We need a crop-spraying drone for growers with terraces and wet fields where a tractor can't go. One person takes it off a pickup, fills it, flies it and swaps the battery, all day. It carries 10 litres, and I want 9 minutes in the air from a full tank. Growers already charge 44.4 V packs, so stay with those. Dry with its battery it must weigh under 17 kg. In flight, keep it within 2.1 m over everything. For the truck it has to pack down to 1 m by 1 m and 0.6 m high.

It must take the standard 110-degree size 01 fan tips with the 15 mm flange (ISO 8169), run them at up to 3.5 bar, cover at least 3.5 m in a pass and not drip after shut-off. If a motor quits, it should come down under control, not fall. People will land it badly, so allow for 3 g at full weight on the front or back ends of the landing gear. Expect crop chemicals, dust, sun and a wash-down every evening.

We'll build about 600 a year, and it has to cost us less than €2,500 each to make. Remember who we are: a small drone builder with a few people at benches. We have no laminating room, and any tool has to pay for itself within two years of production.

The designer's answer:

**What the brief means in newtons and watts**

1. **Weight.** The limit is 17 + 10 = 27 kg. I estimate 15 kg dry, so 25 kg or 245 N at take-off.
2. **Landing.** 3 g at 25 kg is 736 N, or 368 N on one end of each skid.
3. **Energy.** Nine minutes must come from one 44.4 V pack. A 12 Ah pack holds 533 Wh.

**How many rotors**

4. **Six.** Within 2.1 m, four rotors could have larger propellers and hover on less power. But a quad with a stopped motor can't hold itself level. Six can idle the opposite motor, give up control of heading and land on four, at 245 / 4 = 61 N each. Eight smaller ones would also fit, but they add two power units, hinges and looms to every aircraft, and the cost aim rules that out.
5. **Size.** Propellers of 600 mm on a 1,300 mm motor circle leave 50 mm between neighbouring tips and measure 1,900 mm overall.
6. **Drive.** Hover needs 41 N per rotor, or 44 N at the 27 kg limit.
   - Momentum theory gives 318 W of ideal power at 41 N. At an assumed 70% efficiency that is 455 W at the shaft, or 1.1 N m at 4,000 rpm.
   - A 180 rpm/V outrunner gives 0.053 N m/A: 1.35 N m continuously, which lifts 50 N, and 3 N m for seconds, about 111 N.
   - It drives the propeller directly, so there is no gearbox to seal. The shaft runs in two sealed 8 x 19 x 6 bearings. The lower one locates it, and a wave washer preloads the upper.

**Arms that fold and still carry thrust**

7. **Tube.** Full thrust bends the arm by 111 N x 0.537 m = 60 N m at the clamp's mouth. A 30 x 26 carbon tube (1,155 mm³) sees 52 MPa. Aluminium of that size would add about 0.6 kg over six arms. We can't laminate, so the tubes are bought and cut.
8. **Folding direction.** Folded down, the motor guards would hang about 58 mm off the ground. The arms fold level instead, by 115° about a pin 11 mm beside the tube's axis. Each motor then lies 372 mm from the centre. With 50 mm of guard, that makes 0.84 m across.
9. **Lock.** An outside lever latch needs its own cast halves and puts the flight load on a hook. I use a fork and tongue turned from 6061, with a fluted sleeve screwed over them on a 36 x 3 square thread. The hinge sees 111 N x 0.294 m = 33 N m, about 1 kN across the 34 mm neck. The sleeve's bore and the end faces take it, and the pin only guides. Disc springs hold a folded arm on level ground, with 1 N m at most. On the truck, over 0.5 kg of motor unit at 0.294 m can beat that, so a tie for the road must be added.
10. **Centre.** Two 2.5 mm phenolic laminate plates, 40 mm apart, hold six extruded clamps. The laminate is light, insulates around the power board and is cut on a router without a mould. At full thrust a clamp passes 62 N m / 42.5 mm = 1.46 kN to each plate. Over four M3 screws that is 49 MPa of bearing pressure.

**Liquid, battery and legs in one space**

11. **Tank under the frame.** It hangs between the legs, with the battery in a bay in its top. A pack above the frame would take the flight controller's place and bring its heavy leads near the compass. The tank's outlet elbow hangs 46 mm above the ground, where stubble could reach it and spill crop chemicals. A 2.5 mm aluminium plate on three posts guards it, and leaves 39 mm.
12. **Tank process.** Rotationally moulded HDPE, with steel inserts moulded in. At 600 a year a simple mould suits the payback rule better than a blow-moulding tool.
13. **Nozzles.** A spray boom would be one more thing to fold. One nozzle hangs under each motor instead, with its fan across the line of flight. A spring-loaded diaphragm keeps each one shut below about 0.07 MPa.
14. **Pump.** Six size 01 tips take about 2.6 L/min at 3.5 bar. The bought diaphragm pump gives 5 L/min, which is 29 W of hydraulic power, against 79 W at its rated 0.25 N m and 3,000 rpm.
15. **Skids.** 368 N at the outer end of the foam, 123 mm from the leg, is 45 N m. In a 12 x 8 tube (136 mm³) that is 334 MPa. 6061-T6 would yield, so the skids are 7075-T6.

**Making it**

- Routed: plates and battery tray. Laser-cut: hub plates, pump plate, elbow guard, mast clamp.
- Sawn from extrusion: root clamps, lock sleeves and tank brackets, then machined.
- Turned: hinge halves, stator carriers, shafts, bell caps, flux rings, drop rods, leg sockets, skid tees, spacers, tank outlet. Propeller hubs are milled.
- Die-cast A380: motor base and controller case, 3,600 of each a year. They need draft and even walls, and their screw holes are drilled in a jig.
- Injection-moulded: PA6-GF30 blades, guards and rod sockets; acetal nozzle parts; ASA canopy and skirt; PP tank cap; TPU hose clips; TPE vent plug.
- Sawn from tube: skids and their foam sleeves. Die-cut: diaphragms and gaskets. Compression-moulded: arm grommets. Wound: valve springs. Etched: power board.
- Bought: stators, magnet sets, speed controllers, bearings, pump, flow meter, electronics, battery, tubes, fittings, carry straps and screws.

**Wires and hoses**

- Full throttle draws 345 A; the pack gives 360 A by its label, to be measured. Two plugs and 8 mm leads feed a power board laid out for the 345 A.
- Each arm has its own 60 A fuse under the board. One fuse for all would drop the aircraft when it blew; an arm's fuse costs one motor. A motor draws 57 A at most, for seconds. That is only 5% under the rating, so the fuse must be tested on a hot board.
- The plugs bear full throttle for 10 s, and 90 N a rotor still draws about 250 A. So the flight controller ends any thrust above 50 N a rotor on average after 5 s, and allows it again after a minute. Meanwhile it holds the rotors to those 50 N, about 95 A from the pack; the plugs bear 180 A without pause. With a motor stopped it allows 70 N: four then lift 280 N against the aircraft's 245 N, on about 105 A.
- Two power wires and a signal lead run inside each arm, with slack in waves, through a braided sleeve at the hinge.
- A 12 mm hose feeds the pump. 8 mm hoses climb the front legs, and 6 mm hoses run under the arms.

**Assembly and service**

1. Fit seal, glands, clamps, spacers, board, skirt and leg sockets to the lower plate.
2. Fit inner tubes, hinges, outer tubes and sleeves.
3. Build each motor on its base, draw the leads through the arm, then close base and case on the tube. The phase pins plug in as they shut.
4. Add the upper plate, electronics, legs and skids.
5. Slide in the tank with its pump and elbow guard; hang the nozzles; push on the hoses.
6. Fit canopy, propellers, battery and carry straps.

The pack slides out to the rear after two straps and two plugs. The tank leaves after four bolts, its electrical plug, the ties on the pump's lead and its hoses. The elbow guard comes off by three screws, for cleaning the strainer.

Two red straps round opposite inner tubes, which don't fold, are for lifting; 15 kg puts 74 N on each. A grip on the tube itself would press the hand against the hose below it. Pulled outwards along the tube, a strap ends about 20 mm short of the propellers; one that has slid to the hose clip can come within about 10 mm of them.

**Check against the brief**

- 10 litres: about that to the brim by my sum; to be measured.
- 9 minutes: hovering full at 3.1 kW uses 465 of 533 Wh; to be tested.
- 44.4 V: met.
- Under 17 kg dry: estimated at 15 kg; to be weighed.
- One person: 15 kg on two straps; lifting, filling and pack swaps are to be tried.
- 2.1 m in flight: met, 1.9 m.
- 1 x 1 x 0.6 m packed: met, 0.84 m across and 0.51 m high.
- ISO 8169 tips: met, the cap leaves 16 mm for the 15 mm flange. 3.5 bar: to be tested for leaks.
- 3.5 m pass: the fans alone span 5.6 m at 1.5 m above the crop, but rotor wash changes that; to be tested.
- No drip: to be tested.
- Motor failure: 61 N is above the continuous rating and below the peak, so it serves for a landing only; to be tested.
- 3 g landing: the skids hold, at 334 MPa against about 500 MPa at yield. Each loaded leg takes about 780 N. Its 19° splay makes that 56 N m at the tank bolt's hole, 222 mm up, or about 310 MPa in the drilled tube. The tube's strength there must be had from its maker, and the leg thickened if it falls short. Legs and sockets also need a drop test.
- Chemicals, dust, sun and washing: to be tested.
- €2,500, and tools paid off in two years: not costed; parts, labour and each tool's share over 1,200 aircraft must be summed before tools are ordered. Bought tube, bar-turned hinges and the rotational mould serve both.

Weak spots: the arms' fuses don't cover the leads between pack and board, where a short could still start a fire. The pack's own protection must be tested for them, and its short-circuit current measured against the 1,500 A that an arm's fuse breaks, and the 1,000 A of the pump's and electronics' fuses. If the protection fails, the pack needs a fuse of its own, slower than the arms' fuses; if the current is higher, the board needs fuses that break more. The suction hose runs about 48 mm above the ground and leaves the elbow's guard at the side, so stubble can still catch it and spill crop chemicals; the guard must be widened to cover it. Folded arms aren't handles, and whoever lifts by them may drop the aircraft; the straps offer a better hold, but nothing stops a hand from taking the wrong one, so each outer tube must carry a warning. The straps are loose in flight, and the rotors' draught could pull one towards a propeller; that must be tested with the straps slid out to the hose clips, and until then they come off before take-off.

design.py (build123d, millimetres) builds the pieces and their assembly, and ends with product, the parts list, where each made piece names the folder of its shop programs. Its other words: bodies: what moves as one, the first standing still; joins: how the copies of a body hold; joints: a tree, each at 0 in the pose drawn; stops: copies that meet at the end of a range; cables: drawn only; order: each copy with the way it comes from, and how far; show: about six seconds of the product at work; carries: the load of its use; yearly: how many are made in a year; spec: the ratings, loads, sizes and flows of such a product; drives: what moves each axis; tools: tool points with their payload; balances: it walks, flies, swims or balances. Part 1 of 4:

FILE: design.py
"""Six-rotor crop-spraying drone with a 10 litre tank and folding arms. The nose points to -y."""

import math
from functools import cache

from build123d import *


# ---- layout; heights of body, tank and power unit are measured from the arms' axis
ARM_Z = 402
ARM_COUNT, ARM_STEP = 6, 60
MOTOR_R = 650
HINGE_R = 356
PROP_R = 300
PROP_ANGLES = (84, 131, 20, 94, 147, 24)
CLEAR = {3: 3.4, 4: 4.5, 5: 5.5}
PITCH = {3: 0.5, 4: 0.7, 5: 0.8}
SINK_D = 6.8  # ISO 10642 M3

# ---- centre frame
PLATE_T, PLATE_GAP = 2.5, 40
PLATE_IN, PLATE_OUT = PLATE_GAP / 2, PLATE_GAP / 2 + PLATE_T
PLATE_CORNERS, PLATE_CORNER_R = ((114, 28), (99, 82), (41, 117)), 8
LOWER_CORNERS = ((118, 29), (101, 87), (42, 121))  # the lower plate is the floor of the electronics bay
EDGE_SEAL_W, EDGE_SEAL_H, EDGE_SEAL_LIP = 3.5, 4, 3  # the skirt's wall squeezes it by a fifth
CLAMP_R, CLAMP_L, CLAMP_W = 73, 40, 44
CLAMP_SCREWS = [(CLAMP_R + along, across) for along in (7, 33) for across in (-17, 17)]
CLAMP_EAR, CLAMP_EAR_H, CLAMP_SLIT = 30, 7, 1.5
PINCH_AT, PINCH_ALONG = 26, (11, 29)
SPACER_D = 6
SKIRT_POST, INNER_POST = (20, 108), (60, 35)
GLAND_D, GLAND_L, LEAD_D = 16, 25, 8  # M16 x 1.5 glands grip and seal the 6 AWG pack leads
SIGNAL_HOLE_R, SIGNAL_HOLE_D = 54, 34  # finger and thumb reach the motor plugs through them
END_HOLE_Y, END_HOLE_D = 100, 14
TANK_SOCKET_Y, TANK_SOCKET_D, TANK_PLUG_DROP, TANK_PLUG_L = 84, 13, 22, 28  # SP13 panel socket, M13 x 1
BOARD_APOTHEM, BOARD_T, BOARD_POST_R, BOARD_POST_H = 43, 2, 42, 15
BOARD_Z = -PLATE_IN + BOARD_POST_H
SOCKET_W, SOCKET_L, SOCKET_H, PLUG_L = 16, 16, 8.4, 9
FUSE_AT, FUSE_SIZE = (37.5, 8), (7, 12, 4)  # under the board, beside the plus pin of each motor socket
BATTERY_PAD_X, BATTERY_PAD_HOLE, PUMP_PAD, MODULE_PAD = 13, 7, (4.7, 21.8), (-4.7, 21.8)

# ---- canopy and skirt
SHELL_CORNERS, SHELL_CORNER_R = ((126, 30), (108, 92), (44, 129)), 8
SHELL_WALL, SHELL_LEAN = 2, 8
CROWN_Z, CROWN_R = 56, 300
BAND_DEPTH, BAND_HALF, BAND_FLANK, BAND_BOW = 4, 53, 6, 16
SKIRT_H, SKIRT_FLANGE, SKIRT_FLOOR_Y = 36, 6.5, 98
LIP_H, LIP_PLAY, LIP_INSET = 3, 0.1, 3.5  # the skirt's lip stands inside the canopy and sheds water
GROMMET_D, GROMMET_FLANGE_D, GROMMET_FLANGE_T, GROMMET_L = 36, 41, 4, 9
TAB_W, TAB_H, TAB_T, TAB_SCREW_Z = 12, 11, 3, 6
CAMERA_W, CAMERA_H, CAMERA_D, CAMERA_Z = 76, 28, 17, -21
CAMERA_SCREW_X, CAMERA_SCREW_Y, LAMP_X = 9, -7.5, 27  # its screws lie under the lower plate, where a ball-end key reaches them
MAST_R, MAST_D, MAST_L, MAST_FOOT = 168, 4, 81, 19
MAST_CLAMP_W = 8
PUCK_D, PUCK_H, PUCK_Z = 50, 16, 94

# ---- arms
TUBE_D, TUBE_BORE = 30, 26
STRETCH_BORE = TUBE_D - 0.8  # of the soft pieces that grip a tube
NECK_D, NECK_L = 34, 16  # hinge under its sleeve
WAY_D, WAY_Y, WAY_ROUND, WAY_SINK = 18.5, -1.5, 2, 20  # an XT60 passes; the way lies off the axis, away from the pin
PLUG_D, HINGE_PLUG_L = 25.9, 40
FORK_L, THREAD_FROM = 20, 10
LOCK_THREAD, LOCK_PITCH, LOCK_GROOVE, LOCK_TRAVEL = 36, 3, 1.7, 36  # square thread 36 x 3
PIVOT_Y, LUG_R, PIN_D, PIN_L = 11, 5, 4, 20
PIN_TIGHT, PIN_FREE = 3.98, 4.05
TONGUE_W, LUG_GAP, STEP_DEPTH = 10, 0.85, 9.5  # the steps' edges are the stop at FOLD
DISC_D, DISC_BORE, DISC_T, DISC_H = 8, 4.2, 0.8, 1  # two nested DIN 2093 A8 springs in each gap: 420 N, and about 1 N m of friction
FOLD = 115
RING_LAND_D, RING_LAND_FROM = 33, 10.9  # the O-ring stands under the sleeve's thread and main bore, and meets only its own 20 degree lead-in
RING_AT, RING_GROOVE_D, RING_GROOVE_W = 12.8, 30.7, 2.2
FORK_SCREW, TONGUE_SCREW = 46, 36
SUNK_R = TUBE_D / 2 - 0.45  # the whole rim of a countersunk head lies under the tube's skin
SLEEVE_D, SLEEVE_ROOT_D, SLEEVE_L, FLUTES, FLUTE_W = 41, 39, 39, 16, 3
SLEEVE_BORE, SLEEVE_EYE, SLEEVE_THREAD_L, SLEEVE_RIM = 34.1, 30.5, 10, 3
TUBE_END = 40  # short of the motor's axis
INNER_L = HINGE_R - FORK_L - CLAMP_R
OUTER_L = MOTOR_R - TUBE_END - HINGE_R - NECK_L
CLIP_RS, CLIP_W, CLIP_D, HOSE_D, HOSE_Z = (234, 477), 4, 34, 6, -23
CARRY_ARMS, CARRY_R, CARRY_W, CARRY_T, CARRY_H = (1, 4), 195, 25, 2, 65  # straps to lift by, on two opposite inner tubes

# ---- power unit; x points out along the arm
DRUM_R, DECK_Z, CAST_WALL = 36, 14, 2.5
SPLIT, UNIT_GASKET_T = 0.35, 1  # each rim stands off the parting plane by half of the squeezed gasket
HEEL_GAP, HEEL_Y, HEEL_W, PAD_D = 0.1, 25, 1.6, 6  # the clamp screws squeeze the tube until the heels meet, before the shell yields
BARREL_R, BARREL_X, FLANGE_T = 17.5, -78, 5
UNIT_SCREW_XS, UNIT_SCREW_Y = (-67, -58), 21.5
UNIT_SCREWS = [(x, y) for x in UNIT_SCREW_XS for y in (-UNIT_SCREW_Y, UNIT_SCREW_Y)]
CASE_SCREWS = [(0, -30), (0, 30)]  # from below: they shut the drum, and hand the thrust to both halves
CLOCK_X, CLOCK_Z = -59, 19
RECESS_AT, RECESS_L, RECESS_Z = 9, 7, 16.5
CASE_Z, CASE_FLOOR_R = -18, 27
GUARD_SCREW_R, GUARD_STEP = 30, 35
GUARD_TOP_R, GUARD_TOP_Z, GUARD_LOW_R, GUARD_BAR, GUARD_T = 48, 31, 41, 4, 3
PHASE_HOLE_X, PHASE_STEP, LAMP_HOLE_X, WIRE_D = -24, 5.5, -36, 4.5  # 12 AWG silicone wire
BULLET_D, BULLET_L, BULLET_NOSE, BULLET_GAP = 3.5, 5.5, 1, 0.5  # 3.5 mm bullet connectors: the phase leads plug in as the case shuts
WEEP_X = -22.5  # drains the case round its potted controller
CARRIER_D, CARRIER_T, CARRIER_PILOT, CARRIER_PCD = 38, 4, 23, 31  # inside the motor
BEARING_BORE, BEARING_D, BEARING_W, BEARING_ZS = 8, 19, 6, (12, 28)  # 698-2RS
PRELOAD_GAP = 0.6  # the lower bearing locates; the upper outer ring floats on a wave washer
STATOR_D, STATOR_BORE, STATOR_Z, STATOR_H, SLOTS, POLES = 62, 24, 18.5, 15, 24, 28
BELL_D, RING_BORE, RING_Z, RING_H = 71, 68, 16.5, 21.5
CAP_Z, CAP_RIM_Z, CAP_TOP = 36, RING_Z + RING_H, 43
FAN_WAYS, FAN_W, FAN_R, FAN_TOP = 12, 8, 24, 41  # a radial fan under the closed top: about 1.5 L/s through the windings in hover
ESC_D, ESC_END, ESC_Z, ESC_TOP, ESC_SINK = 61, -28, -4.5, 8, (40, 28)  # a round potted controller on its heat spreader
BOSS_D, BOSS_H = 12, 2
HUB_T, HUB_GAP, HUB_W, HUB_L, HUB_BLOCK = 5, 9, 20, 58, 12
HUB_SCREWS = [(x, y) for x in (-6.5, 6.5) for y in (-14.5, 14.5)]
PIVOT_R, BUSH_D, WASHER_T, WAVE_WASHER_H, HUB_PLATE_T = 18, 8, 0.5, 0.75, 2.5
ROOT_R, ROOT_T, ROOT_L = 11, 7.9, 17  # 2.2 kN at full speed is 23 MPa beside the eye
ROOT_WALL, ROOT_CORE = 2.5, 1.3  # both faces are cored between eye and rim
ROOT_RIB = ((14, 3.2, 3.7), (26, 2.4, 3.6), (44, 0.8, 2.6))  # from the pivot, half width, height
BLADE_Z = CAP_TOP + HUB_T + HUB_GAP / 2
BLADE_STOP = 95
# radius, leading edge, trailing edge, pitch angle, thickness, rise
BLADE_ROWS = (
    (28, 9, -9, 0, 5.4, 0), (35, 9, -9, 0, 5.4, 0), (43, 9.5, -9.5, 3, 5.4, 0), (52, 11, -12, 10, 5.2, 0), (65, 14, -17, 17, 5, 0),
    (80, 15.5, -22, 20, 4.6, 0), (100, 16.5, -26, 19, 4.3, 0.3), (130, 17, -26, 16, 4, 0.8), (170, 16, -22, 13, 3.4, 1.5),
    (210, 14, -17.5, 11, 2.8, 2.3), (250, 12, -13, 9.5, 2.3, 3.2), (PROP_R + 2, 8.5, -8, 8, 1.6, 4.3),
)
BLADE_LAND, BLADE_TIP_R, BLADE_SECTIONS = 0.8, 10.5, 32

# ---- drop nozzle
SOCKET_SCREW_Y, SOCKET_FLANGE_T, ROD_SOCKET_D, ROD_SOCKET_Z, PORT_Z = 19.5, 4, 18, -62, -44
ROD_D, ROD_BORE, ROD_L = 13, 4, 82
ROD_SEAT_D, ROD_SEAT_L, ROD_SPIGOT_D, ROD_SPIGOT_L = 10, 12, 9.95, 11.5
ROD_MOUTH_D, ROD_MOUTH_L = 11, 6.3  # wider than the O-ring, which so passes the cross hole untouched
ROD_GROOVE_AT, ROD_GROOVE_D, ROD_GROOVE_W = 8.5, 7.6, 2.2
COTTER_D, COTTER_X, COTTER_AT, COTTER_SLOT = 3, 5.2, 4, 3.1  # a pin above and a screw below lie in cross slots of the spigots, and hold and clock them
NOZZLE_Z = ROD_SOCKET_Z - ROD_L
NOZZLE_D, NOZZLE_L, VALVE_Z = 16, 44, -20
VALVE_D, VALVE_SEAT_X, VALVE_THREAD_L = 20, 19, 7.5  # M20 x 1
DIAPHRAGM_T, DIAPHRAGM_SHEET, PISTON_T, SPRING_L = 1, 1.2, 2, 8  # the diaphragm as squeezed, and as cut
BAYONET_Z, BAYONET_R, BAYONET_W, BAYONET_RAMP, DETENT, DETENT_SPAN = -41, 10, 6.8, 1.1, 0.25, 20
GREEN_D, GREEN_FLOOR, WING_R, STOP_T = 25, 1.6, 17.5, 3
TIP_FLANGE_D, TIP_T, TIP_D, TIP_FLATS = 15, 2, 10, 8  # ISO 8169 tip
TIP_SEAL_T, TIP_SEAL_GAP, SCREEN_FLANGE_D = 3, 2.6, 12  # about 60 N, so that 1 N m turns the cap
UNION_AT, UNION_L = (-48, 0, -41), 28

# ---- landing gear
SKID_X, SKID_D, SKID_BORE, SKID_L = 215, 12, 8, 376
FOAM_D, FOAM_BORE, FOAM_L, FOAM_Y = 26, 11.6, 85, 136
SKID_Z = FOAM_D / 2
LEG_Y, LEG_LEAN, LEG_D, LEG_BORE, LEG_L = 55, 19, 18, 15, 360
LEG_SPAN = (ARM_Z - PLATE_OUT - SKID_Z) / math.cos(math.radians(LEG_LEAN))
LEG_TOP_X = SKID_X - LEG_SPAN * math.sin(math.radians(LEG_LEAN))
TEE_D, TEE_SHOULDER, TEE_END, TEE_SPIGOT, LEG_SCREW = 19, 13, 8, 26, 14  # the tees leave the foam over 4 of stroke
LEG_FLANGE_D, LEG_FLANGE_T, LEG_BOSS_D, LEG_BOSS_L = 40, 11, 24, 45
LEG_FLOOR = LEG_SPAN - TEE_SHOULDER - LEG_L
LEG_BOLT, LEG_SLIT_L = 20, 28  # from the leg's top; it draws the slit socket shut
LEG_FLANGE_SCREWS = [(x, y) for x in (-5, 5) for y in (-14.5, 14.5)]
BRACKET_AT, BRACKET_L, BRACKET_R, BRACKET_PAD = 222, 20, 12, 13

# ---- tank and battery
TANK_WALL, TANK_R = 3.5, 9
TANK_TOP, TANK_BOTTOM, TANK_HALF = -145, -318, 137
TANK_FRONT, TANK_REAR = -140, 178
NUT_FLANGE, NUT_FLATS, NUT_L, NUT_THREAD_L = 2, 10, 11, 11.5  # blind M5 inserts, moulded in, which leave the wall whole
NUT_CLEAR = 6.6  # holes over the inserts leave room for the scatter of the tank's shrinkage
NOSE_HALF, NOSE_Y, NOSE_DECK = 46, -222, -150
NECK_Y, FILL_D, FILL_TOP = -175, 80, -132
FILL_PITCH, FILL_GROOVE, FILL_ROOT_D, FILL_THREAD_L, THREAD_CUTTER_D = 4, 2.2, 77.4, 13.5, 20  # square thread 80 x 4
TANK_CAP_H, TANK_CAP_WALL, CAP_RIBS, GASKET_T, GASKET_GAP = 19, 2.5, 24, 3, 2  # closed-cell sponge, which about 150 N squeezes so far
VENT_SPAN, VENT_ANGLE, VENT_D = 34, 20, 5
BAY_HALF, BAY_FRONT, BAY_FLOOR = 88, -98, -167
TRAY_Z = BAY_FLOOR + NUT_FLANGE
PACK_W, PACK_L, PACK_H, PACK_Y, PACK_END = 125, 200, 76, 15, 4
STOP_D, STOP_H, STOP_Y = 12, 5, PACK_Y + PACK_L / 2 + 6.5  # the pack is lifted over two stops; the bay's wall is its stop in front
TRAY_SCREWS, STOP_SCREWS = [(x, -60) for x in (-71, 71)], [(x, STOP_Y) for x in (-45, 45)]
TRAY_W, TRAY_FRONT, TRAY_REAR = 156, PACK_Y - PACK_L / 2 - 2, STOP_Y + 8.5
STRAP_W, STRAP_T, STRAP_YS, STRAP_TAIL = 20, 1.2, (-25, 55), 40
GRIP_W, GRIP_L, GRIP_T, GRIP_X = 25, 180, 1, 45  # anti-slip strips under the pack
DRAIN_Y, DRAIN_D, DRAIN_L, DRAIN_THREAD = 8, 72, 10, 27  # a sump with a moulded-in bush M27 x 2
DRAIN_FLATS, DRAIN_NUT_L, DRAIN_COLLAR, DRAIN_HOLE, DRAIN_CORD, DRAIN_GAP = 32, 9, 3, 25, 2.5, 2
OUTLET_D, OUTLET_FLOOR, PORT_THREAD = 38, 7, 13.157  # G1/4
OUTLET_FLATS, OUTLET_FLATS_H = 31.8, 5  # two flats for a 32 mm spanner, under a full sealing face
ELBOW_POSTS, ELBOW_POST_D, ELBOW_POST_L = [(-42, -20), (42, -20), (0, 60)], 10, 38  # they hold a guard 2 under the outlet elbow
ELBOW_GUARD_Z = TANK_BOTTOM - NUT_FLANGE - ELBOW_POST_L - PLATE_T
# pump and meter lie on the tank's rear slope, 68 over the ground; y runs up the slope from its middle
PUMP_PLATE_T, PUMP_NUTS = 4, [(x, y) for x in (-38, 38) for y in (-20, 20)]
PUMP_PLATE_Z = -NUT_FLANGE - PUMP_PLATE_T
PUMP_Y, PUMP_DROP, PUMP_PORT_X, PUMP_PORT_L, PUMP_FEET = 16, 30, 68, 42, [(x, y) for x in (-20, 20) for y in (-31, 31)]
METER_X, METER_DROP, METER_PORT_L, METER_FEET = -68, 16, 32, [(x, 0) for x in (-19, 19)]
SUCTION_D, MAIN_D = 12, 8  # hoses

UP, DOWN = (0, 0, 1), (0, 0, -1)
BASE = (Align.CENTER, Align.CENTER, Align.MIN)


# ---------------------------------------------------------------- features used all over
def sin(degrees):
    return math.sin(math.radians(degrees))


def cos(degrees):
    return math.cos(math.radians(degrees))


def tan(degrees):
    return math.tan(math.radians(degrees))


def polar(r, angle):
    return r * cos(angle), r * sin(angle)


def turn(point, angle):
    x, y = point
    return x * cos(angle) - y * sin(angle), x * sin(angle) + y * cos(angle)


def four(point):
    """A point and its mirror images in both axes."""
    x, y = point
    return [(x, y), (-x, y), (-x, -y), (x, -y)]


def mirrored(quarter):
    """A whole outline from its first quarter."""
    half = [*quarter, *((-x, y) for x, y in reversed(quarter))]
    return [*half, *((x, -y) for x, y in reversed(half))]


def outline(points, plane=Plane.XY, radius=0, inset=0):
    """A sketch through points; a third number rounds that corner."""
    with BuildSketch(plane) as sketch:
        add(Face(Wire.make_polygon([(p[0], p[1], 0) for p in points])))
        if inset:
            offset(amount=-inset, kind=Kind.INTERSECTION)
        if radius:
            fillet(sketch.vertices(), radius)
        for x, y, r in (p for p in points if len(p) == 3):
            fillet(sketch.vertices().sort_by_distance((x, y, 0))[0], r)
    return sketch.sketch


def turned(profile, mode=Mode.ADD, at=(0, 0, 0), along=UP):
    """Revolves (radius, height) points about an axis."""
    side = Plane(at, z_dir=along).x_dir
    revolve(outline(profile, Plane(at, x_dir=side, z_dir=side.cross(Vector(along)))), Axis(at, along), mode=mode)


def rod(at, along, d, length, mode=Mode.ADD):
    with Locations(Plane(at, z_dir=along)):
        Cylinder(d / 2, length, align=BASE, mode=mode)


def hole(at, along, d, depth):
    rod(at, along, d, depth, Mode.SUBTRACT)


def tapped(at, along, d, thread, drilled, pitch=None):
    """A blind tapped hole with its drill's point."""
    core = (d - (pitch or PITCH[d])) / 2
    turned([(0, 0), (d / 2, 0), (d / 2, thread), (core, thread), (core, drilled), (0, drilled + core * 0.6)], Mode.SUBTRACT, at, along)


def countersunk(at, along, depth):
    r = CLEAR[3] / 2
    turned([(0, 0), (SINK_D / 2, 0), (r, SINK_D / 2 - r), (r, depth), (0, depth)], Mode.SUBTRACT, at, along)


def ring(d, bore, length, z=0):
    turned([(bore / 2, z), (d / 2, z), (d / 2, z + length), (bore / 2, z + length)])


def hexagon(flats, z0, z1):
    with BuildSketch(Plane.XY.offset(z0)) as sketch:
        RegularPolygon(flats / 2, 6, major_radius=False, rotation=30)
    extrude(sketch.sketch, z1 - z0)


def block(x, y, z, mode=Mode.ADD):
    with Locations((sum(x) / 2, sum(y) / 2, sum(z) / 2)):
        Box(x[1] - x[0], y[1] - y[0], z[1] - z[0], mode=mode)


def sector(profile, angle, span, mode=Mode.ADD):
    """Revolves (radius, height) points about z through span, centred on angle."""
    side = Vector(*polar(1, angle - span / 2), 0)
    revolve(outline(profile, Plane((0, 0, 0), x_dir=side, z_dir=side.cross(Vector(UP)))), Axis.Z, span, mode=mode)


# ---------------------------------------------------------------- centre frame
ANGLES = [k * ARM_STEP for k in range(ARM_COUNT)]
CLAMP_HOLES = [turn(p, a) for a in ANGLES for p in CLAMP_SCREWS]
POSTS = four(SKIRT_POST) + four(INNER_POST)
BOARD_POSTS = [polar(BOARD_POST_R, a) for a in (30, 150, 210, 330)]
LEG_HOLES = [(s * (LEG_TOP_X + x), s * (v + y)) for s in (1, -1) for v in (-LEG_Y, LEG_Y) for x, y in LEG_FLANGE_SCREWS]
END_HOLES = [(0, -END_HOLE_Y), (0, END_HOLE_Y)]
KEY_HOLES = [turn((CLAMP_R + x, PINCH_AT), a) for a in ANGLES for x in PINCH_ALONG]  # a key reaches the pinch screws through them
BATTERY_PADS = [(-BATTERY_PAD_X, 0), (BATTERY_PAD_X, 0)]
LOWER_HOLES = {CLEAR[3]: CLAMP_HOLES + POSTS + BOARD_POSTS, CLEAR[4]: LEG_HOLES, GLAND_D + 0.2: BATTERY_PADS, TANK_SOCKET_D + 0.2: [(0, TANK_SOCKET_Y)]}
UPPER_HOLES = {CLEAR[3]: CLAMP_HOLES + POSTS, CLEAR[4]: KEY_HOLES, SIGNAL_HOLE_D: [polar(SIGNAL_HOLE_R, a) for a in ANGLES], END_HOLE_D: END_HOLES}
PLATE_OUTLINE, LOWER_OUTLINE = ([(x, y, PLATE_CORNER_R) for x, y in mirrored(corners)] for corners in (PLATE_CORNERS, LOWER_CORNERS))


def flat_plate(points, holes, thickness=PLATE_T):
    with BuildPart() as plate:
        extrude(outline(points), thickness, dir=UP)
        for d, places in holes.items():
            with Locations(*places):
                Hole(d / 2)
    return plate.part


def make_lower_plate():
    return flat_plate(LOWER_OUTLINE, LOWER_HOLES)


def make_edge_seal():
    """Sponge of L-section round the lower plate's edge; its outer face leans with the skirt's wall."""
    edge = lambda grow, z: outline(mirrored(LOWER_CORNERS), Plane.XY.offset(z), PLATE_CORNER_R + grow, -grow)
    with BuildPart() as seal:
        loft([edge(EDGE_SEAL_W + z * tan(SHELL_LEAN), z) for z in (0, EDGE_SEAL_H)], ruled=True)
        extrude(edge(0, 0), PLATE_T, dir=UP, mode=Mode.SUBTRACT)
        extrude(edge(-EDGE_SEAL_LIP, PLATE_T), EDGE_SEAL_H, dir=UP, mode=Mode.SUBTRACT)
        with Locations(*(Plane(middle, x_dir=out) for middle, out in CHEEKS)):  # the dents that the skirt's tabs press into it
            Box(2 * (SHELL_WALL + TAB_T), TAB_W, EDGE_SEAL_H, align=BASE, mode=Mode.SUBTRACT)
    return seal.part


def make_upper_plate():
    return flat_plate(PLATE_OUTLINE, UPPER_HOLES)


def clamp_profile():
    """Across the arm and up: a ring with four feet and a pair of ears."""
    side, foot = CLAMP_W / 2, 12
    half = [(CLAMP_EAR, CLAMP_EAR_H, 1), (side, CLAMP_EAR_H, 0.5), (side, PLATE_IN, 1), (foot, PLATE_IN, 1), (foot - 2, PLATE_IN - 2, 1)]
    half += [(2 - foot, PLATE_IN - 2, 1), (-foot, PLATE_IN, 1), (-side, PLATE_IN, 1)]
    return [*half, *((y, -z, r) for y, z, r in reversed(half))]


def make_root_clamp():
    with BuildPart() as clamp:
        extrude(outline(clamp_profile(), Plane.YZ), CLAMP_L, dir=(1, 0, 0))
        turned([(0, 0), (TUBE_D / 2, 0), (TUBE_D / 2, CLAMP_L - 0.5), (TUBE_D / 2 + 0.5, CLAMP_L), (0, CLAMP_L)], Mode.SUBTRACT, along=(1, 0, 0))
        block((0, CLAMP_L), (0, CLAMP_EAR), (-CLAMP_SLIT / 2, CLAMP_SLIT / 2), Mode.SUBTRACT)
        for x, y in CLAMP_SCREWS:
            for side in (1, -1):
                tapped((x - CLAMP_R, y, side * PLATE_IN), (0, 0, -side), 3, 7, 9)
        for x in PINCH_ALONG:
            hole((x, PINCH_AT, 0), UP, CLEAR[3], CLAMP_EAR_H)
            hole((x, PINCH_AT, 0), DOWN, 3, CLAMP_EAR_H)
        hole((CLAMP_L / 2, -CLAMP_W / 2, 0), (0, 1, 0), 3, CLAMP_W / 2)
    return clamp.part


def make_spacer():
    with BuildPart() as spacer:
        Cylinder(SPACER_D / 2, PLATE_GAP, align=BASE)
        tapped((0, 0, 0), UP, 3, 8, 10)
        tapped((0, 0, PLATE_GAP), DOWN, 3, 8, 10)
    return spacer.part


BOARD_OUTLINE = [polar(BOARD_APOTHEM / cos(30), 30 + a) for a in ANGLES]


SOCKET_PINS_R, PIN_STEP = BOARD_APOTHEM + 3 - SOCKET_L, 7.2  # XT60PW
SOCKET_PINS = [turn((SOCKET_PINS_R, side * PIN_STEP / 2), a) for a in ANGLES for side in (-1, 1)]


def make_power_board():
    return flat_plate(BOARD_OUTLINE, {3.2: BOARD_POSTS, 2.7: SOCKET_PINS, BATTERY_PAD_HOLE: BATTERY_PADS}, BOARD_T)


# ---------------------------------------------------------------- canopy and skirt
def facet(a, b, share=0.5):
    """A place along a side of the shell's rim, and the way that side faces."""
    a, b = Vector(*a, 0), Vector(*b, 0)
    return a + (b - a) * share, (b - a).cross(Vector(UP)).normalized()


def leaning(middle, out, z):
    """The plane of the shell's outside at height z over or under the rim."""
    normal = out * cos(SHELL_LEAN) + Vector(0, 0, math.copysign(sin(SHELL_LEAN), z))
    return Plane(middle - out * abs(z) * tan(SHELL_LEAN) + Vector(0, 0, z), x_dir=Vector(UP).cross(out), z_dir=normal)


RIM = mirrored(SHELL_CORNERS)
CHEEKS = [facet(RIM[k], RIM[k + 1], share) for k, share in ((0, 0.74), (4, 0.26), (6, 0.74), (10, 0.26))]
TAB_SCREWS = [leaning(*cheek, TAB_SCREW_Z) for cheek in CHEEKS]
NOSE_FACE = leaning(*facet(RIM[8], RIM[9]), CAMERA_Z)
APOTHEMS = [max(turn(p, -a)[0] for p in RIM) for a in ANGLES]
PUCK_LEAD, PUCK_NOTCH, CAMERA_LEAD_UP = leaning(*facet(RIM[0], RIM[1], 0.22), 2), 4.5, 8
CAMERA_HOLES = [(-CAMERA_SCREW_X, CAMERA_SCREW_Y, CLEAR[3]), (CAMERA_SCREW_X, CAMERA_SCREW_Y, CLEAR[3]), (0, CAMERA_LEAD_UP, 6)]


def leaning_prism(inset, z0, z1):
    rim = lambda z: outline(RIM, Plane.XY.offset(z), SHELL_CORNER_R + 8 - inset - abs(z) * tan(SHELL_LEAN), inset + abs(z) * tan(SHELL_LEAN))
    with BuildPart() as prism:
        loft([rim(z0), rim(z1)], ruled=True)
    return prism.part


def crown(drop):
    with BuildPart() as dome:
        with Locations((0, 0, CROWN_Z - CROWN_R)):
            Sphere(CROWN_R - drop, rotation=(0, 90, 0))
    return dome.part


def shoulder(side, inset):
    """The raised panel beside the sunken band: a cap of the crown about a tilted axis, which bows its ridge."""
    centre = Vector(0, CROWN_Z - CROWN_R)
    on_crown = lambda x, drop: centre + Vector(side * x, math.sqrt((CROWN_R - drop) ** 2 - x * x))
    ridge, foot = on_crown(BAND_HALF + inset / 3, inset), on_crown(BAND_HALF + inset / 3 - BAND_FLANK, inset + BAND_DEPTH)
    axis = Vector(side * cos(BAND_BOW), -sin(BAND_BOW))
    with BuildPart() as panel:
        with BuildSketch(Plane.XZ) as section:
            with BuildLine():
                Polyline(ridge, foot * 2 - ridge, centre, centre + axis * (CROWN_R - inset))
                ThreePointArc(ridge, on_crown(200, inset), centre + axis * (CROWN_R - inset))
            make_face()
            fillet(section.vertices().sort_by_distance(ridge)[0], 6 - inset)
        revolve(axis=Axis((0, 0, centre.Y), (axis.X, 0, axis.Y)))
    return panel.part.rotate(Axis((0, 0, centre.Y), (axis.X, 0, axis.Y)), 180)


@cache
def canopy_body(inset=0):
    """The canopy as a solid, less inset all round."""
    walls = leaning_prism(inset, 0, CROWN_Z + 2)
    with BuildPart() as shape:
        add(walls & crown(inset + BAND_DEPTH))
        for side in (1, -1):
            add(walls & shoulder(side, inset))
    return shape.part


def arm_notches():
    for angle, apothem in zip(ANGLES, APOTHEMS):
        hole((*polar(apothem - 14, angle), 0), (*polar(1, angle), 0), GROMMET_D, 20)


def make_canopy(drilled=True):
    with BuildPart() as canopy:
        add(canopy_body())
        add(canopy_body(SHELL_WALL), mode=Mode.SUBTRACT)
        arm_notches()
        low = -PUCK_NOTCH  # the antenna's lead lies in a notch, so that the canopy lifts off it
        extrude(outline([(-2.3, low), (2.3, low), (1.8, PUCK_NOTCH - 2, 1.5), (-1.8, PUCK_NOTCH - 2, 1.5)], PUCK_LEAD), 4, both=True, mode=Mode.SUBTRACT)
        if drilled:
            for seat in TAB_SCREWS:
                hole(seat.origin, -seat.z_dir, CLEAR[3], 4)
    return canopy.part


def skirt_body(inset=0):
    return leaning_prism(inset, -SKIRT_H + inset, 0)


def skirt_opening():
    with BuildPart() as opening:
        extrude(outline(RIM, Plane.XY.offset(-SKIRT_H), SHELL_CORNER_R, SKIRT_H * tan(SHELL_LEAN) + SKIRT_FLANGE), SHELL_WALL, dir=UP)
        block((-130, 130), (-SKIRT_FLOOR_Y, SKIRT_FLOOR_Y), (-SKIRT_H, 0), Mode.INTERSECT)
    return opening.part


def tower_room(x, y, mode):
    turned([(0, -SKIRT_H), (4, -SKIRT_H), (3.6, -PLATE_OUT - SHELL_WALL), (0, -PLATE_OUT - SHELL_WALL)], mode, (x, y, 0))


def tab_profile():
    """Out from the rim, and up: a tab that stands inside the canopy's wall."""
    lean, back = tan(SHELL_LEAN), -SHELL_WALL - TAB_T
    return [(-1, 0), (-SHELL_WALL, 0), (-SHELL_WALL - TAB_H * lean, TAB_H), (back - 0.5, TAB_H), (back - 0.8, -29), (-5.2, -29)]


def skirt_lip():
    """It grows out of the wall, and is notched for the arms and the antenna's lead."""
    root, r = -16, GROMMET_D / 2
    inside = [outline(RIM, Plane.XY.offset(z), SHELL_CORNER_R + 8 - inset, inset) for z, inset in ((root, LIP_INSET + 0.35), (LIP_H, LIP_INSET))]
    with BuildPart() as lip:
        add(leaning_prism(SHELL_WALL / 2, root, 0))
        add(leaning_prism(SHELL_WALL + LIP_PLAY, 0, LIP_H))
        loft(inside, ruled=True, mode=Mode.SUBTRACT)
        notches = [(polar(apothem, angle), polar(1, angle), r) for angle, apothem in zip(ANGLES, APOTHEMS)]
        for at, out, half in [*notches, (tuple(PUCK_LEAD.origin)[:2], tuple(PUCK_LEAD.z_dir)[:2], 2.5)]:
            across = Plane((*at, 0), x_dir=Vector(UP).cross(Vector(*out)), z_dir=(*out, 0))
            extrude(outline([(-half, 0), (half, 0), (half + 0.5, LIP_H + 1), (-half - 0.5, LIP_H + 1)], across), 10, both=True, mode=Mode.SUBTRACT)
    return lip.part


def make_skirt(drilled=True):
    with BuildPart() as skirt:
        add(skirt_body())
        add(skirt_body(SHELL_WALL), mode=Mode.SUBTRACT)
        add(skirt_opening(), mode=Mode.SUBTRACT)
        add(skirt_lip())
        arm_notches()
        for x, y in four(SKIRT_POST):
            turned([(0, -SKIRT_H + 1), (6, -SKIRT_H + 1), (5.6, -PLATE_OUT), (0, -PLATE_OUT)], at=(x, y, 0))
            tower_room(x, y, Mode.SUBTRACT)
            hole((x, y, -PLATE_OUT), DOWN, CLEAR[3], 3)
        for middle, out in CHEEKS:
            with BuildPart():
                extrude(outline(tab_profile(), Plane(middle, x_dir=out, z_dir=out.cross(Vector(UP)))), TAB_W / 2, both=True)
                with BuildSketch(Plane(middle + Vector(0, 0, -SKIRT_H), x_dir=out)):
                    Rectangle(24, TAB_W - 0.2)
                extrude(amount=SKIRT_H + TAB_H + 1, taper=1, mode=Mode.INTERSECT)
        if drilled:
            for seat in TAB_SCREWS:
                hole(seat.origin, -seat.z_dir, 4, 7)  # for a heat-set insert M3
            for x, y, d in CAMERA_HOLES:
                hole(NOSE_FACE.from_local_coords((x, y, 0)), -NOSE_FACE.z_dir, d, 3)
    return skirt.part


GROMMET_PROFILE = [(STRETCH_BORE / 2, -GROMMET_L), (GROMMET_D / 2, -GROMMET_L), (GROMMET_D / 2, 0), (GROMMET_FLANGE_D / 2, 0),
                   (GROMMET_FLANGE_D / 2, GROMMET_FLANGE_T, 2), (STRETCH_BORE / 2, GROMMET_FLANGE_T)]


def revolved(profile):
    with BuildPart() as piece:
        turned(profile)
    return piece.part


def make_arm_grommet():
    return revolved(GROMMET_PROFILE)


def mast_clamp_profile():
    """Across the arm and up: a ring with a boss on top and a pair of ears below."""
    r = TUBE_D / 2 + 2.5
    half = [(5, -r - 8, 1), (5, -r + 0.5), *((*polar(r / cos(10), a), r - 1) for a in range(-60, 61, 20)), (4.5, r - 0.5), (4.5, r + 9, 1)]
    return [*half, *((-p[0], *p[1:]) for p in reversed(half))]


MAST_PINCH_Z = -TUBE_D / 2 - 6.5


def make_mast_clamp():
    with BuildPart() as clamp:
        extrude(outline(mast_clamp_profile(), Plane.YZ), MAST_CLAMP_W, dir=(1, 0, 0))
        hole((0, 0, 0), (1, 0, 0), TUBE_D, MAST_CLAMP_W)
        block((0, MAST_CLAMP_W), (-CLAMP_SLIT / 2, CLAMP_SLIT / 2), (-30, 0), Mode.SUBTRACT)
        hole((MAST_CLAMP_W / 2, 0, MAST_PINCH_Z), (0, -1, 0), CLEAR[3], 6)
        hole((MAST_CLAMP_W / 2, 0, MAST_PINCH_Z), (0, 1, 0), 3, 6)
        turned([(0, -1.2), (MAST_D / 2 + 0.05, 0), (MAST_D / 2 + 0.05, 12), (0, 12)], Mode.SUBTRACT, (MAST_CLAMP_W / 2, 0, MAST_FOOT))
    return clamp.part


def make_mast():
    with BuildPart() as mast:
        Cylinder(MAST_D / 2, MAST_L, align=BASE)
    return mast.part


# ---------------------------------------------------------------- arms
def make_tube(d, bore, length, sunk=(), across=(), top=(), sides=()):
    """Tube along z: countersunk pairs, single top holes and cross holes lie along x, the side holes along y."""
    with BuildPart() as tube:
        ring(d, bore, length)
        for z in sunk:
            for side in (1, -1):
                countersunk((side * SUNK_R, 0, z), (-side, 0, 0), 4)
                hole((side * SUNK_R, 0, z), (side, 0, 0), SINK_D, 1)
        for z, size in top:
            hole((0, 0, z), (-1, 0, 0), size, d)
        for z, size, side in sides:
            hole((0, 0, z), (0, side, 0), size, d)
        for z, size in across:
            hole((-d, 0, z), (1, 0, 0), size, 2 * d)
    return tube.part


def hinge_plug(shoulder):
    """The end that is bonded into the tube, from the shoulder to the axis."""
    end = -shoulder - HINGE_PLUG_L
    return [(PLUG_D / 2, -shoulder), (PLUG_D / 2, end + 1), (PLUG_D / 2 - 1, end), (0, end)]


FORK_PROFILE = [(0, LUG_R), (NECK_D / 2, LUG_R), (NECK_D / 2, -THREAD_FROM), (LOCK_THREAD / 2, -THREAD_FROM - 1),
                (LOCK_THREAD / 2, 1 - FORK_L), (LOCK_THREAD / 2 - 1, -FORK_L), *hinge_plug(FORK_L)]
TONGUE_PROFILE = [(0, LUG_R), (NECK_D / 2, LUG_R), (NECK_D / 2, 1.2 - RING_LAND_FROM), (RING_LAND_D / 2, -RING_LAND_FROM),
                  (RING_LAND_D / 2, 0.3 - NECK_L), (RING_LAND_D / 2 - 0.3, -NECK_L), *hinge_plug(NECK_L)]
LUG_EDGE, LUG_D = PIVOT_Y - LUG_R, 2 * LUG_R - 0.1
STEP_EDGE, STEP_CORNER_R = LUG_EDGE - 2.5, 2.6
WAY_ROUND_SPAN, ROUNDER_PILOT = 180 + 2 * math.degrees(math.asin((STEP_EDGE - WAY_Y) / (WAY_D / 2))), 1
PLUG_SINK_D = 4.4  # the screw's cone bears on the tube alone
FORK_LUGS = [(-PIN_L / 2, -TONGUE_W / 2 - LUG_GAP), (TONGUE_W / 2 + LUG_GAP, PIN_L / 2)]
TONGUE_LUGS = [(-TONGUE_W / 2, TONGUE_W / 2)]


def lead_way(end):
    """The way for the loom: countersunk at the plug's end, and rounded where it leaves the stop face."""
    r, e, pilot = WAY_D / 2, WAY_ROUND, ROUNDER_PILOT / 2
    flare = lambda at: [(0, -e - 1), (at, -e - 1), (at, 0, e), (at + e + 0.05, 0), (at + e + 0.05, 0.01), (0, 0.01)]
    with BuildPart() as room:
        turned([(0, end), (WAY_SINK / 2, end), (r, end + WAY_SINK / 2 - r), (r, LUG_R), (0, LUG_R)])
        sector(flare(r), -90, WAY_ROUND_SPAN)
        for side in (1, -1):
            turned(flare(pilot), at=(*polar(r - pilot - 0.01, side * WAY_ROUND_SPAN / 2 - 90), 0))
    return Pos(0, WAY_Y, 0) * room.part


def hinge_half(profile, lugs, pin_hole, screw):
    """Along z, with the stop face at z = 0 and the pin along x."""
    with BuildPart() as half:
        turned(profile)
        with BuildPart(mode=Mode.SUBTRACT):
            block((-20, 20), (-20, 20), (0, LUG_R + 1))
            edges = [-20, *(x for lug in lugs for x in lug), 20]
            for x0, x1 in zip(edges[::2], edges[1::2]):
                extrude(outline([(x0, STEP_EDGE, STEP_CORNER_R), (x1, STEP_EDGE, STEP_CORNER_R), (x1, 20), (x0, 20)]), STEP_DEPTH, dir=DOWN)
            for x0, x1 in lugs:
                rod((x0, PIVOT_Y, 0), (1, 0, 0), LUG_D, x1 - x0, Mode.SUBTRACT)
        hole((-20, PIVOT_Y, 0), (1, 0, 0), pin_hole, 40)
        add(lead_way(profile[-1][1]), mode=Mode.SUBTRACT)
        for side in (1, -1):
            r = PLUG_SINK_D / 2
            turned([(0, 0), (r, 0), (1.5, r - 1.5), (1.5, 8), (0, 8)], Mode.SUBTRACT, (side * PLUG_D / 2, 0, -screw), (-side, 0, 0))
    return half.part


def square_groove(r0, r1, start, turns, pitch=LOCK_PITCH, width=LOCK_GROOVE, y=0):
    """Cuts a right-hand square thread whose groove passes +x with its lower flank at start."""
    for k in range(math.ceil(turns)):
        with BuildPart(mode=Mode.PRIVATE) as one_turn:
            with BuildLine():
                Helix(pitch, pitch * min(1, turns - k), (r0 + r1) / 2)
            sweep(outline([(r0, 0), (r1, 0), (r1, width), (r0, width)], Plane.XZ), is_frenet=True)
        add(Pos(0, y, start + k * pitch) * one_turn.part, mode=Mode.SUBTRACT)


FORK_GROOVE_START, THREAD_ROOT = -FORK_L - 5, NECK_D + 0.06


def make_hinge_fork():
    with BuildPart() as fork:
        add(hinge_half(FORK_PROFILE, FORK_LUGS, PIN_TIGHT, FORK_SCREW))
        square_groove(THREAD_ROOT / 2, LOCK_THREAD / 2 + 0.5, FORK_GROOVE_START, 6)
    return fork.part


def make_hinge_tongue():
    with BuildPart() as tongue:
        add(hinge_half(TONGUE_PROFILE, TONGUE_LUGS, PIN_FREE, TONGUE_SCREW))
        with BuildPart(mode=Mode.SUBTRACT):
            ring(NECK_D + 2, RING_GROOVE_D, RING_GROOVE_W, -RING_AT - RING_GROOVE_W / 2)
    return tongue.part


def sleeve_profile():
    """Sixteen ribs with flat-bottomed flutes between them."""
    step, flute = 360 / FLUTES, math.degrees(FLUTE_W / SLEEVE_D)
    corners = ((SLEEVE_D, -flute - 1.5), (SLEEVE_ROOT_D, -flute + 0.5), (SLEEVE_ROOT_D, flute - 0.5), (SLEEVE_D, flute + 1.5))
    return [polar(d / 2, k * step + a) for k in range(FLUTES) for d, a in corners]


SLEEVE_SHOULDER = FORK_L + NECK_L
NUT_BORE, NUT_ROOT, SLEEVE_RELIEF = NECK_D + 0.4, LOCK_THREAD + 0.3, 4
SLEEVE_GROOVE_START = FORK_GROOVE_START + FORK_L + LOCK_PITCH / 2 - LOCK_PITCH
RING_BORE_R, RING_BORE_FROM = (RING_LAND_D + SLEEVE_BORE - NECK_D) / 2, FORK_L + RING_LAND_FROM + 0.4
# mouth, thread, main bore, the O-ring's bore, shoulder and eye, each with its lead-in
SLEEVE_INSIDE = [(NUT_BORE / 2 + 1.1, 0), (NUT_BORE / 2, 1.1), (NUT_BORE / 2, SLEEVE_THREAD_L + SLEEVE_RELIEF), (SLEEVE_BORE / 2, SLEEVE_THREAD_L + SLEEVE_RELIEF + 0.4),
                 (SLEEVE_BORE / 2, RING_BORE_FROM - 1.4), (RING_BORE_R, RING_BORE_FROM), (RING_BORE_R, SLEEVE_SHOULDER), (SLEEVE_EYE / 2 + 0.2, SLEEVE_SHOULDER),
                 (SLEEVE_EYE / 2, SLEEVE_SHOULDER + 0.4), (SLEEVE_EYE / 2, SLEEVE_L - 0.8), (SLEEVE_EYE / 2 + 0.6, SLEEVE_L)]
SLEEVE_RIM_R = SLEEVE_ROOT_D / 2 - 0.2


def make_lock_sleeve():
    with BuildPart() as sleeve:
        extrude(outline(sleeve_profile()), SLEEVE_L, dir=UP)
        turned([*SLEEVE_INSIDE, (SLEEVE_RIM_R - 1, SLEEVE_L), (SLEEVE_RIM_R + 3, SLEEVE_L - 4), (SLEEVE_RIM_R + 3, SLEEVE_RIM + 1),
                (SLEEVE_RIM_R, SLEEVE_RIM - 2), (SLEEVE_RIM_R, 0)], Mode.INTERSECT)
        hole((0, 0, SLEEVE_THREAD_L), UP, NUT_ROOT + 0.2, SLEEVE_RELIEF)
        square_groove(NUT_BORE / 2 - 0.1, NUT_ROOT / 2, SLEEVE_GROOVE_START + LOCK_PITCH, 5)
    return sleeve.part


def make_hose_clip():
    with BuildPart() as clip:
        for x, d in ((0, CLIP_D), (-HOSE_Z, HOSE_D + 4.4)):
            turned([(0, -CLIP_W / 2), (d / 2 - 0.1, -CLIP_W / 2), (d / 2, 0), (d / 2 - 0.1, CLIP_W / 2), (0, CLIP_W / 2)], at=(x, 0, 0))
        with BuildSketch():
            with Locations((CLIP_D / 2 + 0.5, 0)):
                Rectangle(5, 4)
        extrude(amount=CLIP_W / 2, both=True, taper=2)
        Hole(STRETCH_BORE / 2)
        with Locations((-HOSE_Z, 0)):
            Hole(HOSE_D / 2 + 0.2)
    return clip.part


# ---------------------------------------------------------------- power unit
GUARD_SCREWS = [polar(GUARD_SCREW_R, a) for a in (-GUARD_STEP, GUARD_STEP)]
CARRIER_SCREWS = [polar(CARRIER_PCD / 2, a) for a in (45, 135, 225, 315)]
SOCKET_SCREWS = [(0, -SOCKET_SCREW_Y), (0, SOCKET_SCREW_Y)]
FLANGE_HALF = [(BARREL_X, 19.5, 2), (-72.5, 26, 4), (-53, 26, 4), (-47, 20.5, 6), (-38, 21, 20), (-20, 29)]


def clamp_barrel(side):
    """Half of the tube clamp, with the flanges that flare into the drum."""
    with BuildPart() as barrel:
        turned([(0, BARREL_X + 1.5), (BARREL_R, BARREL_X + 1.5), (BARREL_R, -28), (0, -28)], along=(1, 0, 0))
        extrude(outline([(BARREL_X + 1.5, 0), (BARREL_X + 2.5, side * 20), (0, side * 20), (0, 0)], Plane.XZ), 30, both=True, mode=Mode.INTERSECT)
        flange = [*FLANGE_HALF, *((p[0], -p[1], *p[2:]) for p in reversed(FLANGE_HALF))]
        loft([outline(flange), outline([(p[0] + 0.2 * (p[0] == BARREL_X), p[1] - math.copysign(0.2, p[1]), *p[2:]) for p in flange], Plane.XY.offset(side * FLANGE_T))], ruled=True)
    return barrel.part


def tube_seat(side):
    """The seat for the tube, and the way for the leads into the drum."""
    turned([(0, BARREL_X - 1), (TUBE_D / 2, BARREL_X - 1), (TUBE_D / 2, -TUBE_END), (10.5, 1 - TUBE_END), (10.5, -24), (0, -24)], Mode.SUBTRACT, along=(1, 0, 0))
    block((-90, 50), (-50, 50), sorted((side * SPLIT, -side * 30)), Mode.SUBTRACT)


def stop_pads(side):
    """Heels behind the clamp screws and pads round the case screws stand out of the rim, and set the gasket's squeeze."""
    x0, x1 = UNIT_SCREW_XS
    with BuildSketch(Plane.XY.offset(side * HEEL_GAP)) as heels:
        with Locations(*(((x0 + x1) / 2, s * HEEL_Y) for s in (1, -1))):
            SlotOverall(x1 - x0 + PAD_D, HEEL_W)
    extrude(heels.sketch, 1, dir=(0, 0, side))
    for x, y in CASE_SCREWS:
        rod((x, y, side * HEEL_GAP), (0, 0, side), PAD_D, 1)


def unit_gasket_outline():
    half = UNIT_SCREW_Y - PAD_D / 2 - 0.2
    with BuildSketch() as gasket:
        for r, width, mode in ((DRUM_R, 2 * half, Mode.ADD), (DRUM_R - CAST_WALL, TUBE_D, Mode.SUBTRACT)):
            Circle(r, mode=mode)
            Rectangle(-BARREL_X - 1, width, align=(Align.MAX, Align.CENTER), mode=mode)
    return gasket.sketch


def make_unit_gasket():
    with BuildPart() as gasket:
        extrude(unit_gasket_outline(), UNIT_GASKET_T, dir=UP)
    return gasket.part


def phase_slot(z=DECK_Z):
    with BuildSketch(Plane.XY.offset(z)) as slot:
        with Locations((PHASE_HOLE_X, 0)):
            SlotCenterToCenter(2 * PHASE_STEP, WIRE_D + 2.5, rotation=90)
    return slot.sketch


PHASE_YS = (-PHASE_STEP, 0, PHASE_STEP)


def make_phase_potting():
    """Silicone that fills the deck's slot round the three phase pins, and lets them float."""
    with BuildPart() as seal:
        extrude(phase_slot(), CAST_WALL, dir=DOWN)
        for y in PHASE_YS:
            hole((PHASE_HOLE_X, y, DECK_Z), DOWN, WIRE_D, CAST_WALL)
    return seal.part


def make_phase_pin():
    """Its collar stands on z = 0, with the sprung contact below it."""
    # the solder cup above the collar lies in the lead's sleeve
    r = BULLET_D / 2
    return revolved([(0, -BULLET_L), (r - BULLET_NOSE, -BULLET_L), (r, BULLET_NOSE - BULLET_L), (r, 0), (WIRE_D / 2, 0), (WIRE_D / 2, CAST_WALL), (0, CAST_WALL)])


def base_body():
    with BuildPart() as shape:
        add(clamp_barrel(1))
        turned([(0, DECK_Z), (DRUM_R + 0.5, DECK_Z), (DRUM_R + 1, DECK_Z + 6), (0, DECK_Z + 6)], Mode.SUBTRACT)
        turned([(0, 0), (DRUM_R, 0), (DRUM_R - 0.5, DECK_Z, 1), (0, DECK_Z)])
        turned([(0, 14), (4.6, 14), (4.2, CLOCK_Z), (0, CLOCK_Z)], at=(CLOCK_X, 0, 0))
        for x in (CLOCK_X - RECESS_AT, CLOCK_X + RECESS_AT):
            x0, x1 = x - RECESS_L / 2, x + RECESS_L / 2
            extrude(outline([(x0, RECESS_Z), (x1, RECESS_Z), (x1 + 0.4, CLOCK_Z), (x0 - 0.4, CLOCK_Z)], Plane.XZ), 8, both=True, mode=Mode.SUBTRACT)
    return shape.part


def make_motor_base(drilled=True):
    with BuildPart() as base:
        add(base_body())
        turned([(0, 0), (DRUM_R - CAST_WALL, 0), (DRUM_R - CAST_WALL - 0.7, DECK_Z - CAST_WALL, 1.5), (0, DECK_Z - CAST_WALL)], Mode.SUBTRACT)
        for x, y in CASE_SCREWS:
            turned([(0, 0), (3.9, 0), (4.5, DECK_Z - 1), (0, DECK_Z - 1)], at=(x, y, 0))
        tube_seat(1)
        stop_pads(1)
        extrude(phase_slot(), CAST_WALL + 1, dir=DOWN, mode=Mode.SUBTRACT)
        hole((0, 0, DECK_Z), DOWN, CARRIER_PILOT + 0.2, CAST_WALL + 1)
        if drilled:
            for x, y in CARRIER_SCREWS:
                hole((x, y, DECK_Z), DOWN, CLEAR[3], CAST_WALL + 1)
            for x, y in UNIT_SCREWS:
                hole((x, y, 0), UP, CLEAR[3], FLANGE_T + 1)
            for x, y in CASE_SCREWS:
                tapped((x, y, 0), UP, 3, 8.5, 10.5)
            hole((CLOCK_X, 0, 0), UP, 3, CLOCK_Z)
    return base.part


CASE_FLOOR = CASE_Z + CAST_WALL


@cache
def case_body():
    with BuildPart() as shape:
        add(clamp_barrel(-1))
        turned([(0, 0), (DRUM_R, 0), (DRUM_R - 0.4, -6, 3), (CASE_FLOOR_R, CASE_Z, 3), (0, CASE_Z)])
        for x, y in GUARD_SCREWS + CASE_SCREWS:
            turned([(0, -1), (3.9, -1), (3.3, CASE_Z), (0, CASE_Z)], at=(x, y, 0))
    return shape.part

def make_controller_case(drilled=True):
    with BuildPart() as case:
        add(case_body())
        turned([(0, 0), (DRUM_R - CAST_WALL, 0), (DRUM_R - CAST_WALL - 0.4, -5.2, 1.5), (CASE_FLOOR_R - 1.3, CASE_FLOOR, 1.5), (0, CASE_FLOOR)], Mode.SUBTRACT)
        with BuildPart(mode=Mode.PRIVATE) as posts:
            for x, y in GUARD_SCREWS:
                turned([(0, -5), (3.6, -5), (4, CASE_Z + 1), (0, CASE_Z + 1)], at=(x, y, 0))
            for x, y in CASE_SCREWS:
                turned([(0, 0), (3.9, 0), (4.6, CASE_Z + 1), (0, CASE_Z + 1)], at=(x, y, 0))
            add(case_body(), mode=Mode.INTERSECT)
        add(posts.part)
        for x, y in SOCKET_SCREWS:
            turned([(0, CASE_Z + 1), (3.7, CASE_Z + 1), (3.2, CASE_Z + 10), (0, CASE_Z + 10)], at=(x, y, 0))
        tube_seat(-1)
        stop_pads(-1)
        if drilled:
            for x, y in CASE_SCREWS:
                hole((x, y, 0), DOWN, CLEAR[3], -CASE_Z)
            for x, y in UNIT_SCREWS:
                hole((x, y, 0), DOWN, 3, FLANGE_T + 1)
            for x, y in GUARD_SCREWS:
                tapped((x, y, CASE_Z), UP, 3, 8, 10)
            for x, y in SOCKET_SCREWS:
                hole((x, y, CASE_Z), UP, 3, 11)
            for x in (LAMP_HOLE_X, WEEP_X):
                hole((x, 0, 0), DOWN, 3, -CASE_Z)
    return case.part


GUARD_ANGLES = [k * GUARD_STEP for k in range(-2, 3)]
GUARD_LOW_Z = CASE_Z - GUARD_T / 2


def lozenge(r, z, w, h):
    """A bar's section, widest at its middle."""
    return [(r - w / 2, z), (r - w / 2 + 0.3, z - h / 2), (r + w / 2 - 0.3, z - h / 2), (r + w / 2, z), (r + w / 2 - 0.3, z + h / 2), (r - w / 2 + 0.3, z + h / 2)]


GUARD_FOOT_R, GUARD_HEAD_R = GUARD_LOW_R + GUARD_T / 2, GUARD_TOP_R - GUARD_BAR / 2


def make_motor_guard():
    """Three hoops, joined by spokes below and by leaning posts, whose webs lead a knock into the drum."""
    with BuildPart() as guard:
        for r, z, w, h, past in ((GUARD_TOP_R, GUARD_TOP_Z, GUARD_BAR, 6, 7), (GUARD_LOW_R, GUARD_LOW_Z, GUARD_T, GUARD_T, 8), (25, GUARD_LOW_Z, GUARD_BAR, GUARD_T, 8)):
            sector(lozenge(r, z, w, h), 0, 4 * GUARD_STEP + past)
        for angle in GUARD_ANGLES:
            out, side = (*polar(1, angle), 0), (*polar(1, angle + 90), 0)
            ends = [Plane((*polar(r, angle), z), x_dir=out) for r, z in ((GUARD_FOOT_R, GUARD_LOW_Z), (GUARD_HEAD_R, GUARD_TOP_Z))]
            loft([outline([(2.8, 0), (0, 2.3), (-2.8, 0), (0, -2.3)], end) for end in ends], ruled=True)
            webs = ((GUARD_LOW_Z, GUARD_FOOT_R - 0.5, DRUM_R + 0.2, 1.3), (DECK_Z - 0.5, GUARD_HEAD_R - 2, DRUM_R + 0.6, 0.9))
            loft([outline([(r0, -w), (r1, -w), (r1, w), (r0, w)], Plane((0, 0, z), x_dir=out)) for z, r1, r0, w in webs], ruled=True)
            extrude(outline(lozenge(0, 0, GUARD_BAR, GUARD_T), Plane((*polar(25, angle), GUARD_LOW_Z), x_dir=side, z_dir=out)), GUARD_LOW_R - 25, dir=out)
        for x, y in GUARD_SCREWS:
            turned([(0, -GUARD_T / 2), (4, -GUARD_T / 2), (4.3, 0), (4, GUARD_T / 2), (0, GUARD_T / 2)], at=(x, y, GUARD_LOW_Z))
            hole((x, y, CASE_Z), DOWN, CLEAR[3], GUARD_T)
    return guard.part


CARRIER_Z, CARRIER_TOP = BEARING_ZS[0], BEARING_ZS[1] + BEARING_W
CARRIER_OUTSIDE = [(CARRIER_PILOT / 2 - 0.4, CARRIER_Z), (CARRIER_PILOT / 2, CARRIER_Z + 0.4), (CARRIER_PILOT / 2, DECK_Z), (CARRIER_D / 2, DECK_Z),
                   (CARRIER_D / 2, DECK_Z + CARRIER_T), (13, DECK_Z + CARRIER_T), (13, STATOR_Z), (STATOR_BORE / 2 - 0.025, STATOR_Z),
                   (STATOR_BORE / 2 - 0.025, CARRIER_TOP - 0.5), (STATOR_BORE / 2 - 0.5, CARRIER_TOP)]
SEAT_R, FLOAT_R, FLOAT_Z = BEARING_D / 2 - 0.008, BEARING_D / 2 + 0.003, BEARING_ZS[1] - PRELOAD_GAP  # N7 below, H6 above
CARRIER_INSIDE = [(FLOAT_R + 0.3, CARRIER_TOP), (FLOAT_R, CARRIER_TOP - 0.3), (FLOAT_R, FLOAT_Z), (8, FLOAT_Z),
                  (8, CARRIER_Z + BEARING_W), (SEAT_R, CARRIER_Z + BEARING_W), (SEAT_R, CARRIER_Z + 0.3), (SEAT_R + 0.3, CARRIER_Z)]


def make_stator_carrier():
    with BuildPart() as carrier:
        turned(CARRIER_OUTSIDE + CARRIER_INSIDE)
        for x, y in CARRIER_SCREWS:
            hole((x, y, DECK_Z), UP, 3, CARRIER_T)
    return carrier.part


def make_stator():
    """Laminations with 24 wound teeth."""
    with BuildPart() as stator:
        ring(36, STATOR_BORE, STATOR_H)
        with PolarLocations(23.5, SLOTS):
            Box(13, 2.6, STATOR_H, align=BASE)
        with Locations((0, 0, -1.8)), PolarLocations(24, SLOTS):
            Box(9, 4.6, STATOR_H + 3.6, align=BASE)
        with PolarLocations(STATOR_D / 2 - 0.85, SLOTS):
            Box(1.4, 6, STATOR_H, align=BASE)
    return stator.part


def make_magnet_set():
    """28 magnets in their spacing cage."""
    with BuildPart() as magnets:
        ring(RING_BORE - 0.1, STATOR_D + 0.8, STATOR_H)
        with Locations((0, 0, 1.5)), PolarLocations(32.5, POLES):
            Box(5, 1.2, STATOR_H, align=BASE, mode=Mode.SUBTRACT)
    return magnets.part


FLUX_PROFILE = [(RING_BORE / 2 + 0.3, RING_H), (RING_BORE / 2, RING_H - 0.3), (RING_BORE / 2, 0), (BELL_D / 2, 0), (BELL_D / 2, RING_H - 0.3), (BELL_D / 2 - 0.3, RING_H)]


def make_flux_ring():
    return revolved(FLUX_PROFILE)


SHAFT_SEAT, SPIGOT_R = BEARING_BORE - 0.025, RING_BORE / 2 - 0.02
BELL_UNDER = [(5.5, CARRIER_TOP), (5.5, CAP_Z), (SPIGOT_R - 0.3, CAP_Z), (SPIGOT_R, CAP_Z + 0.3), (SPIGOT_R, CAP_RIM_Z), (BELL_D / 2, CAP_RIM_Z), (BELL_D / 2, FAN_TOP + 1)]
BELL_TOP = [(24, CAP_TOP), (BELL_D / 2 - 0.4, FAN_TOP + 1.4), BELL_UNDER[-1]]
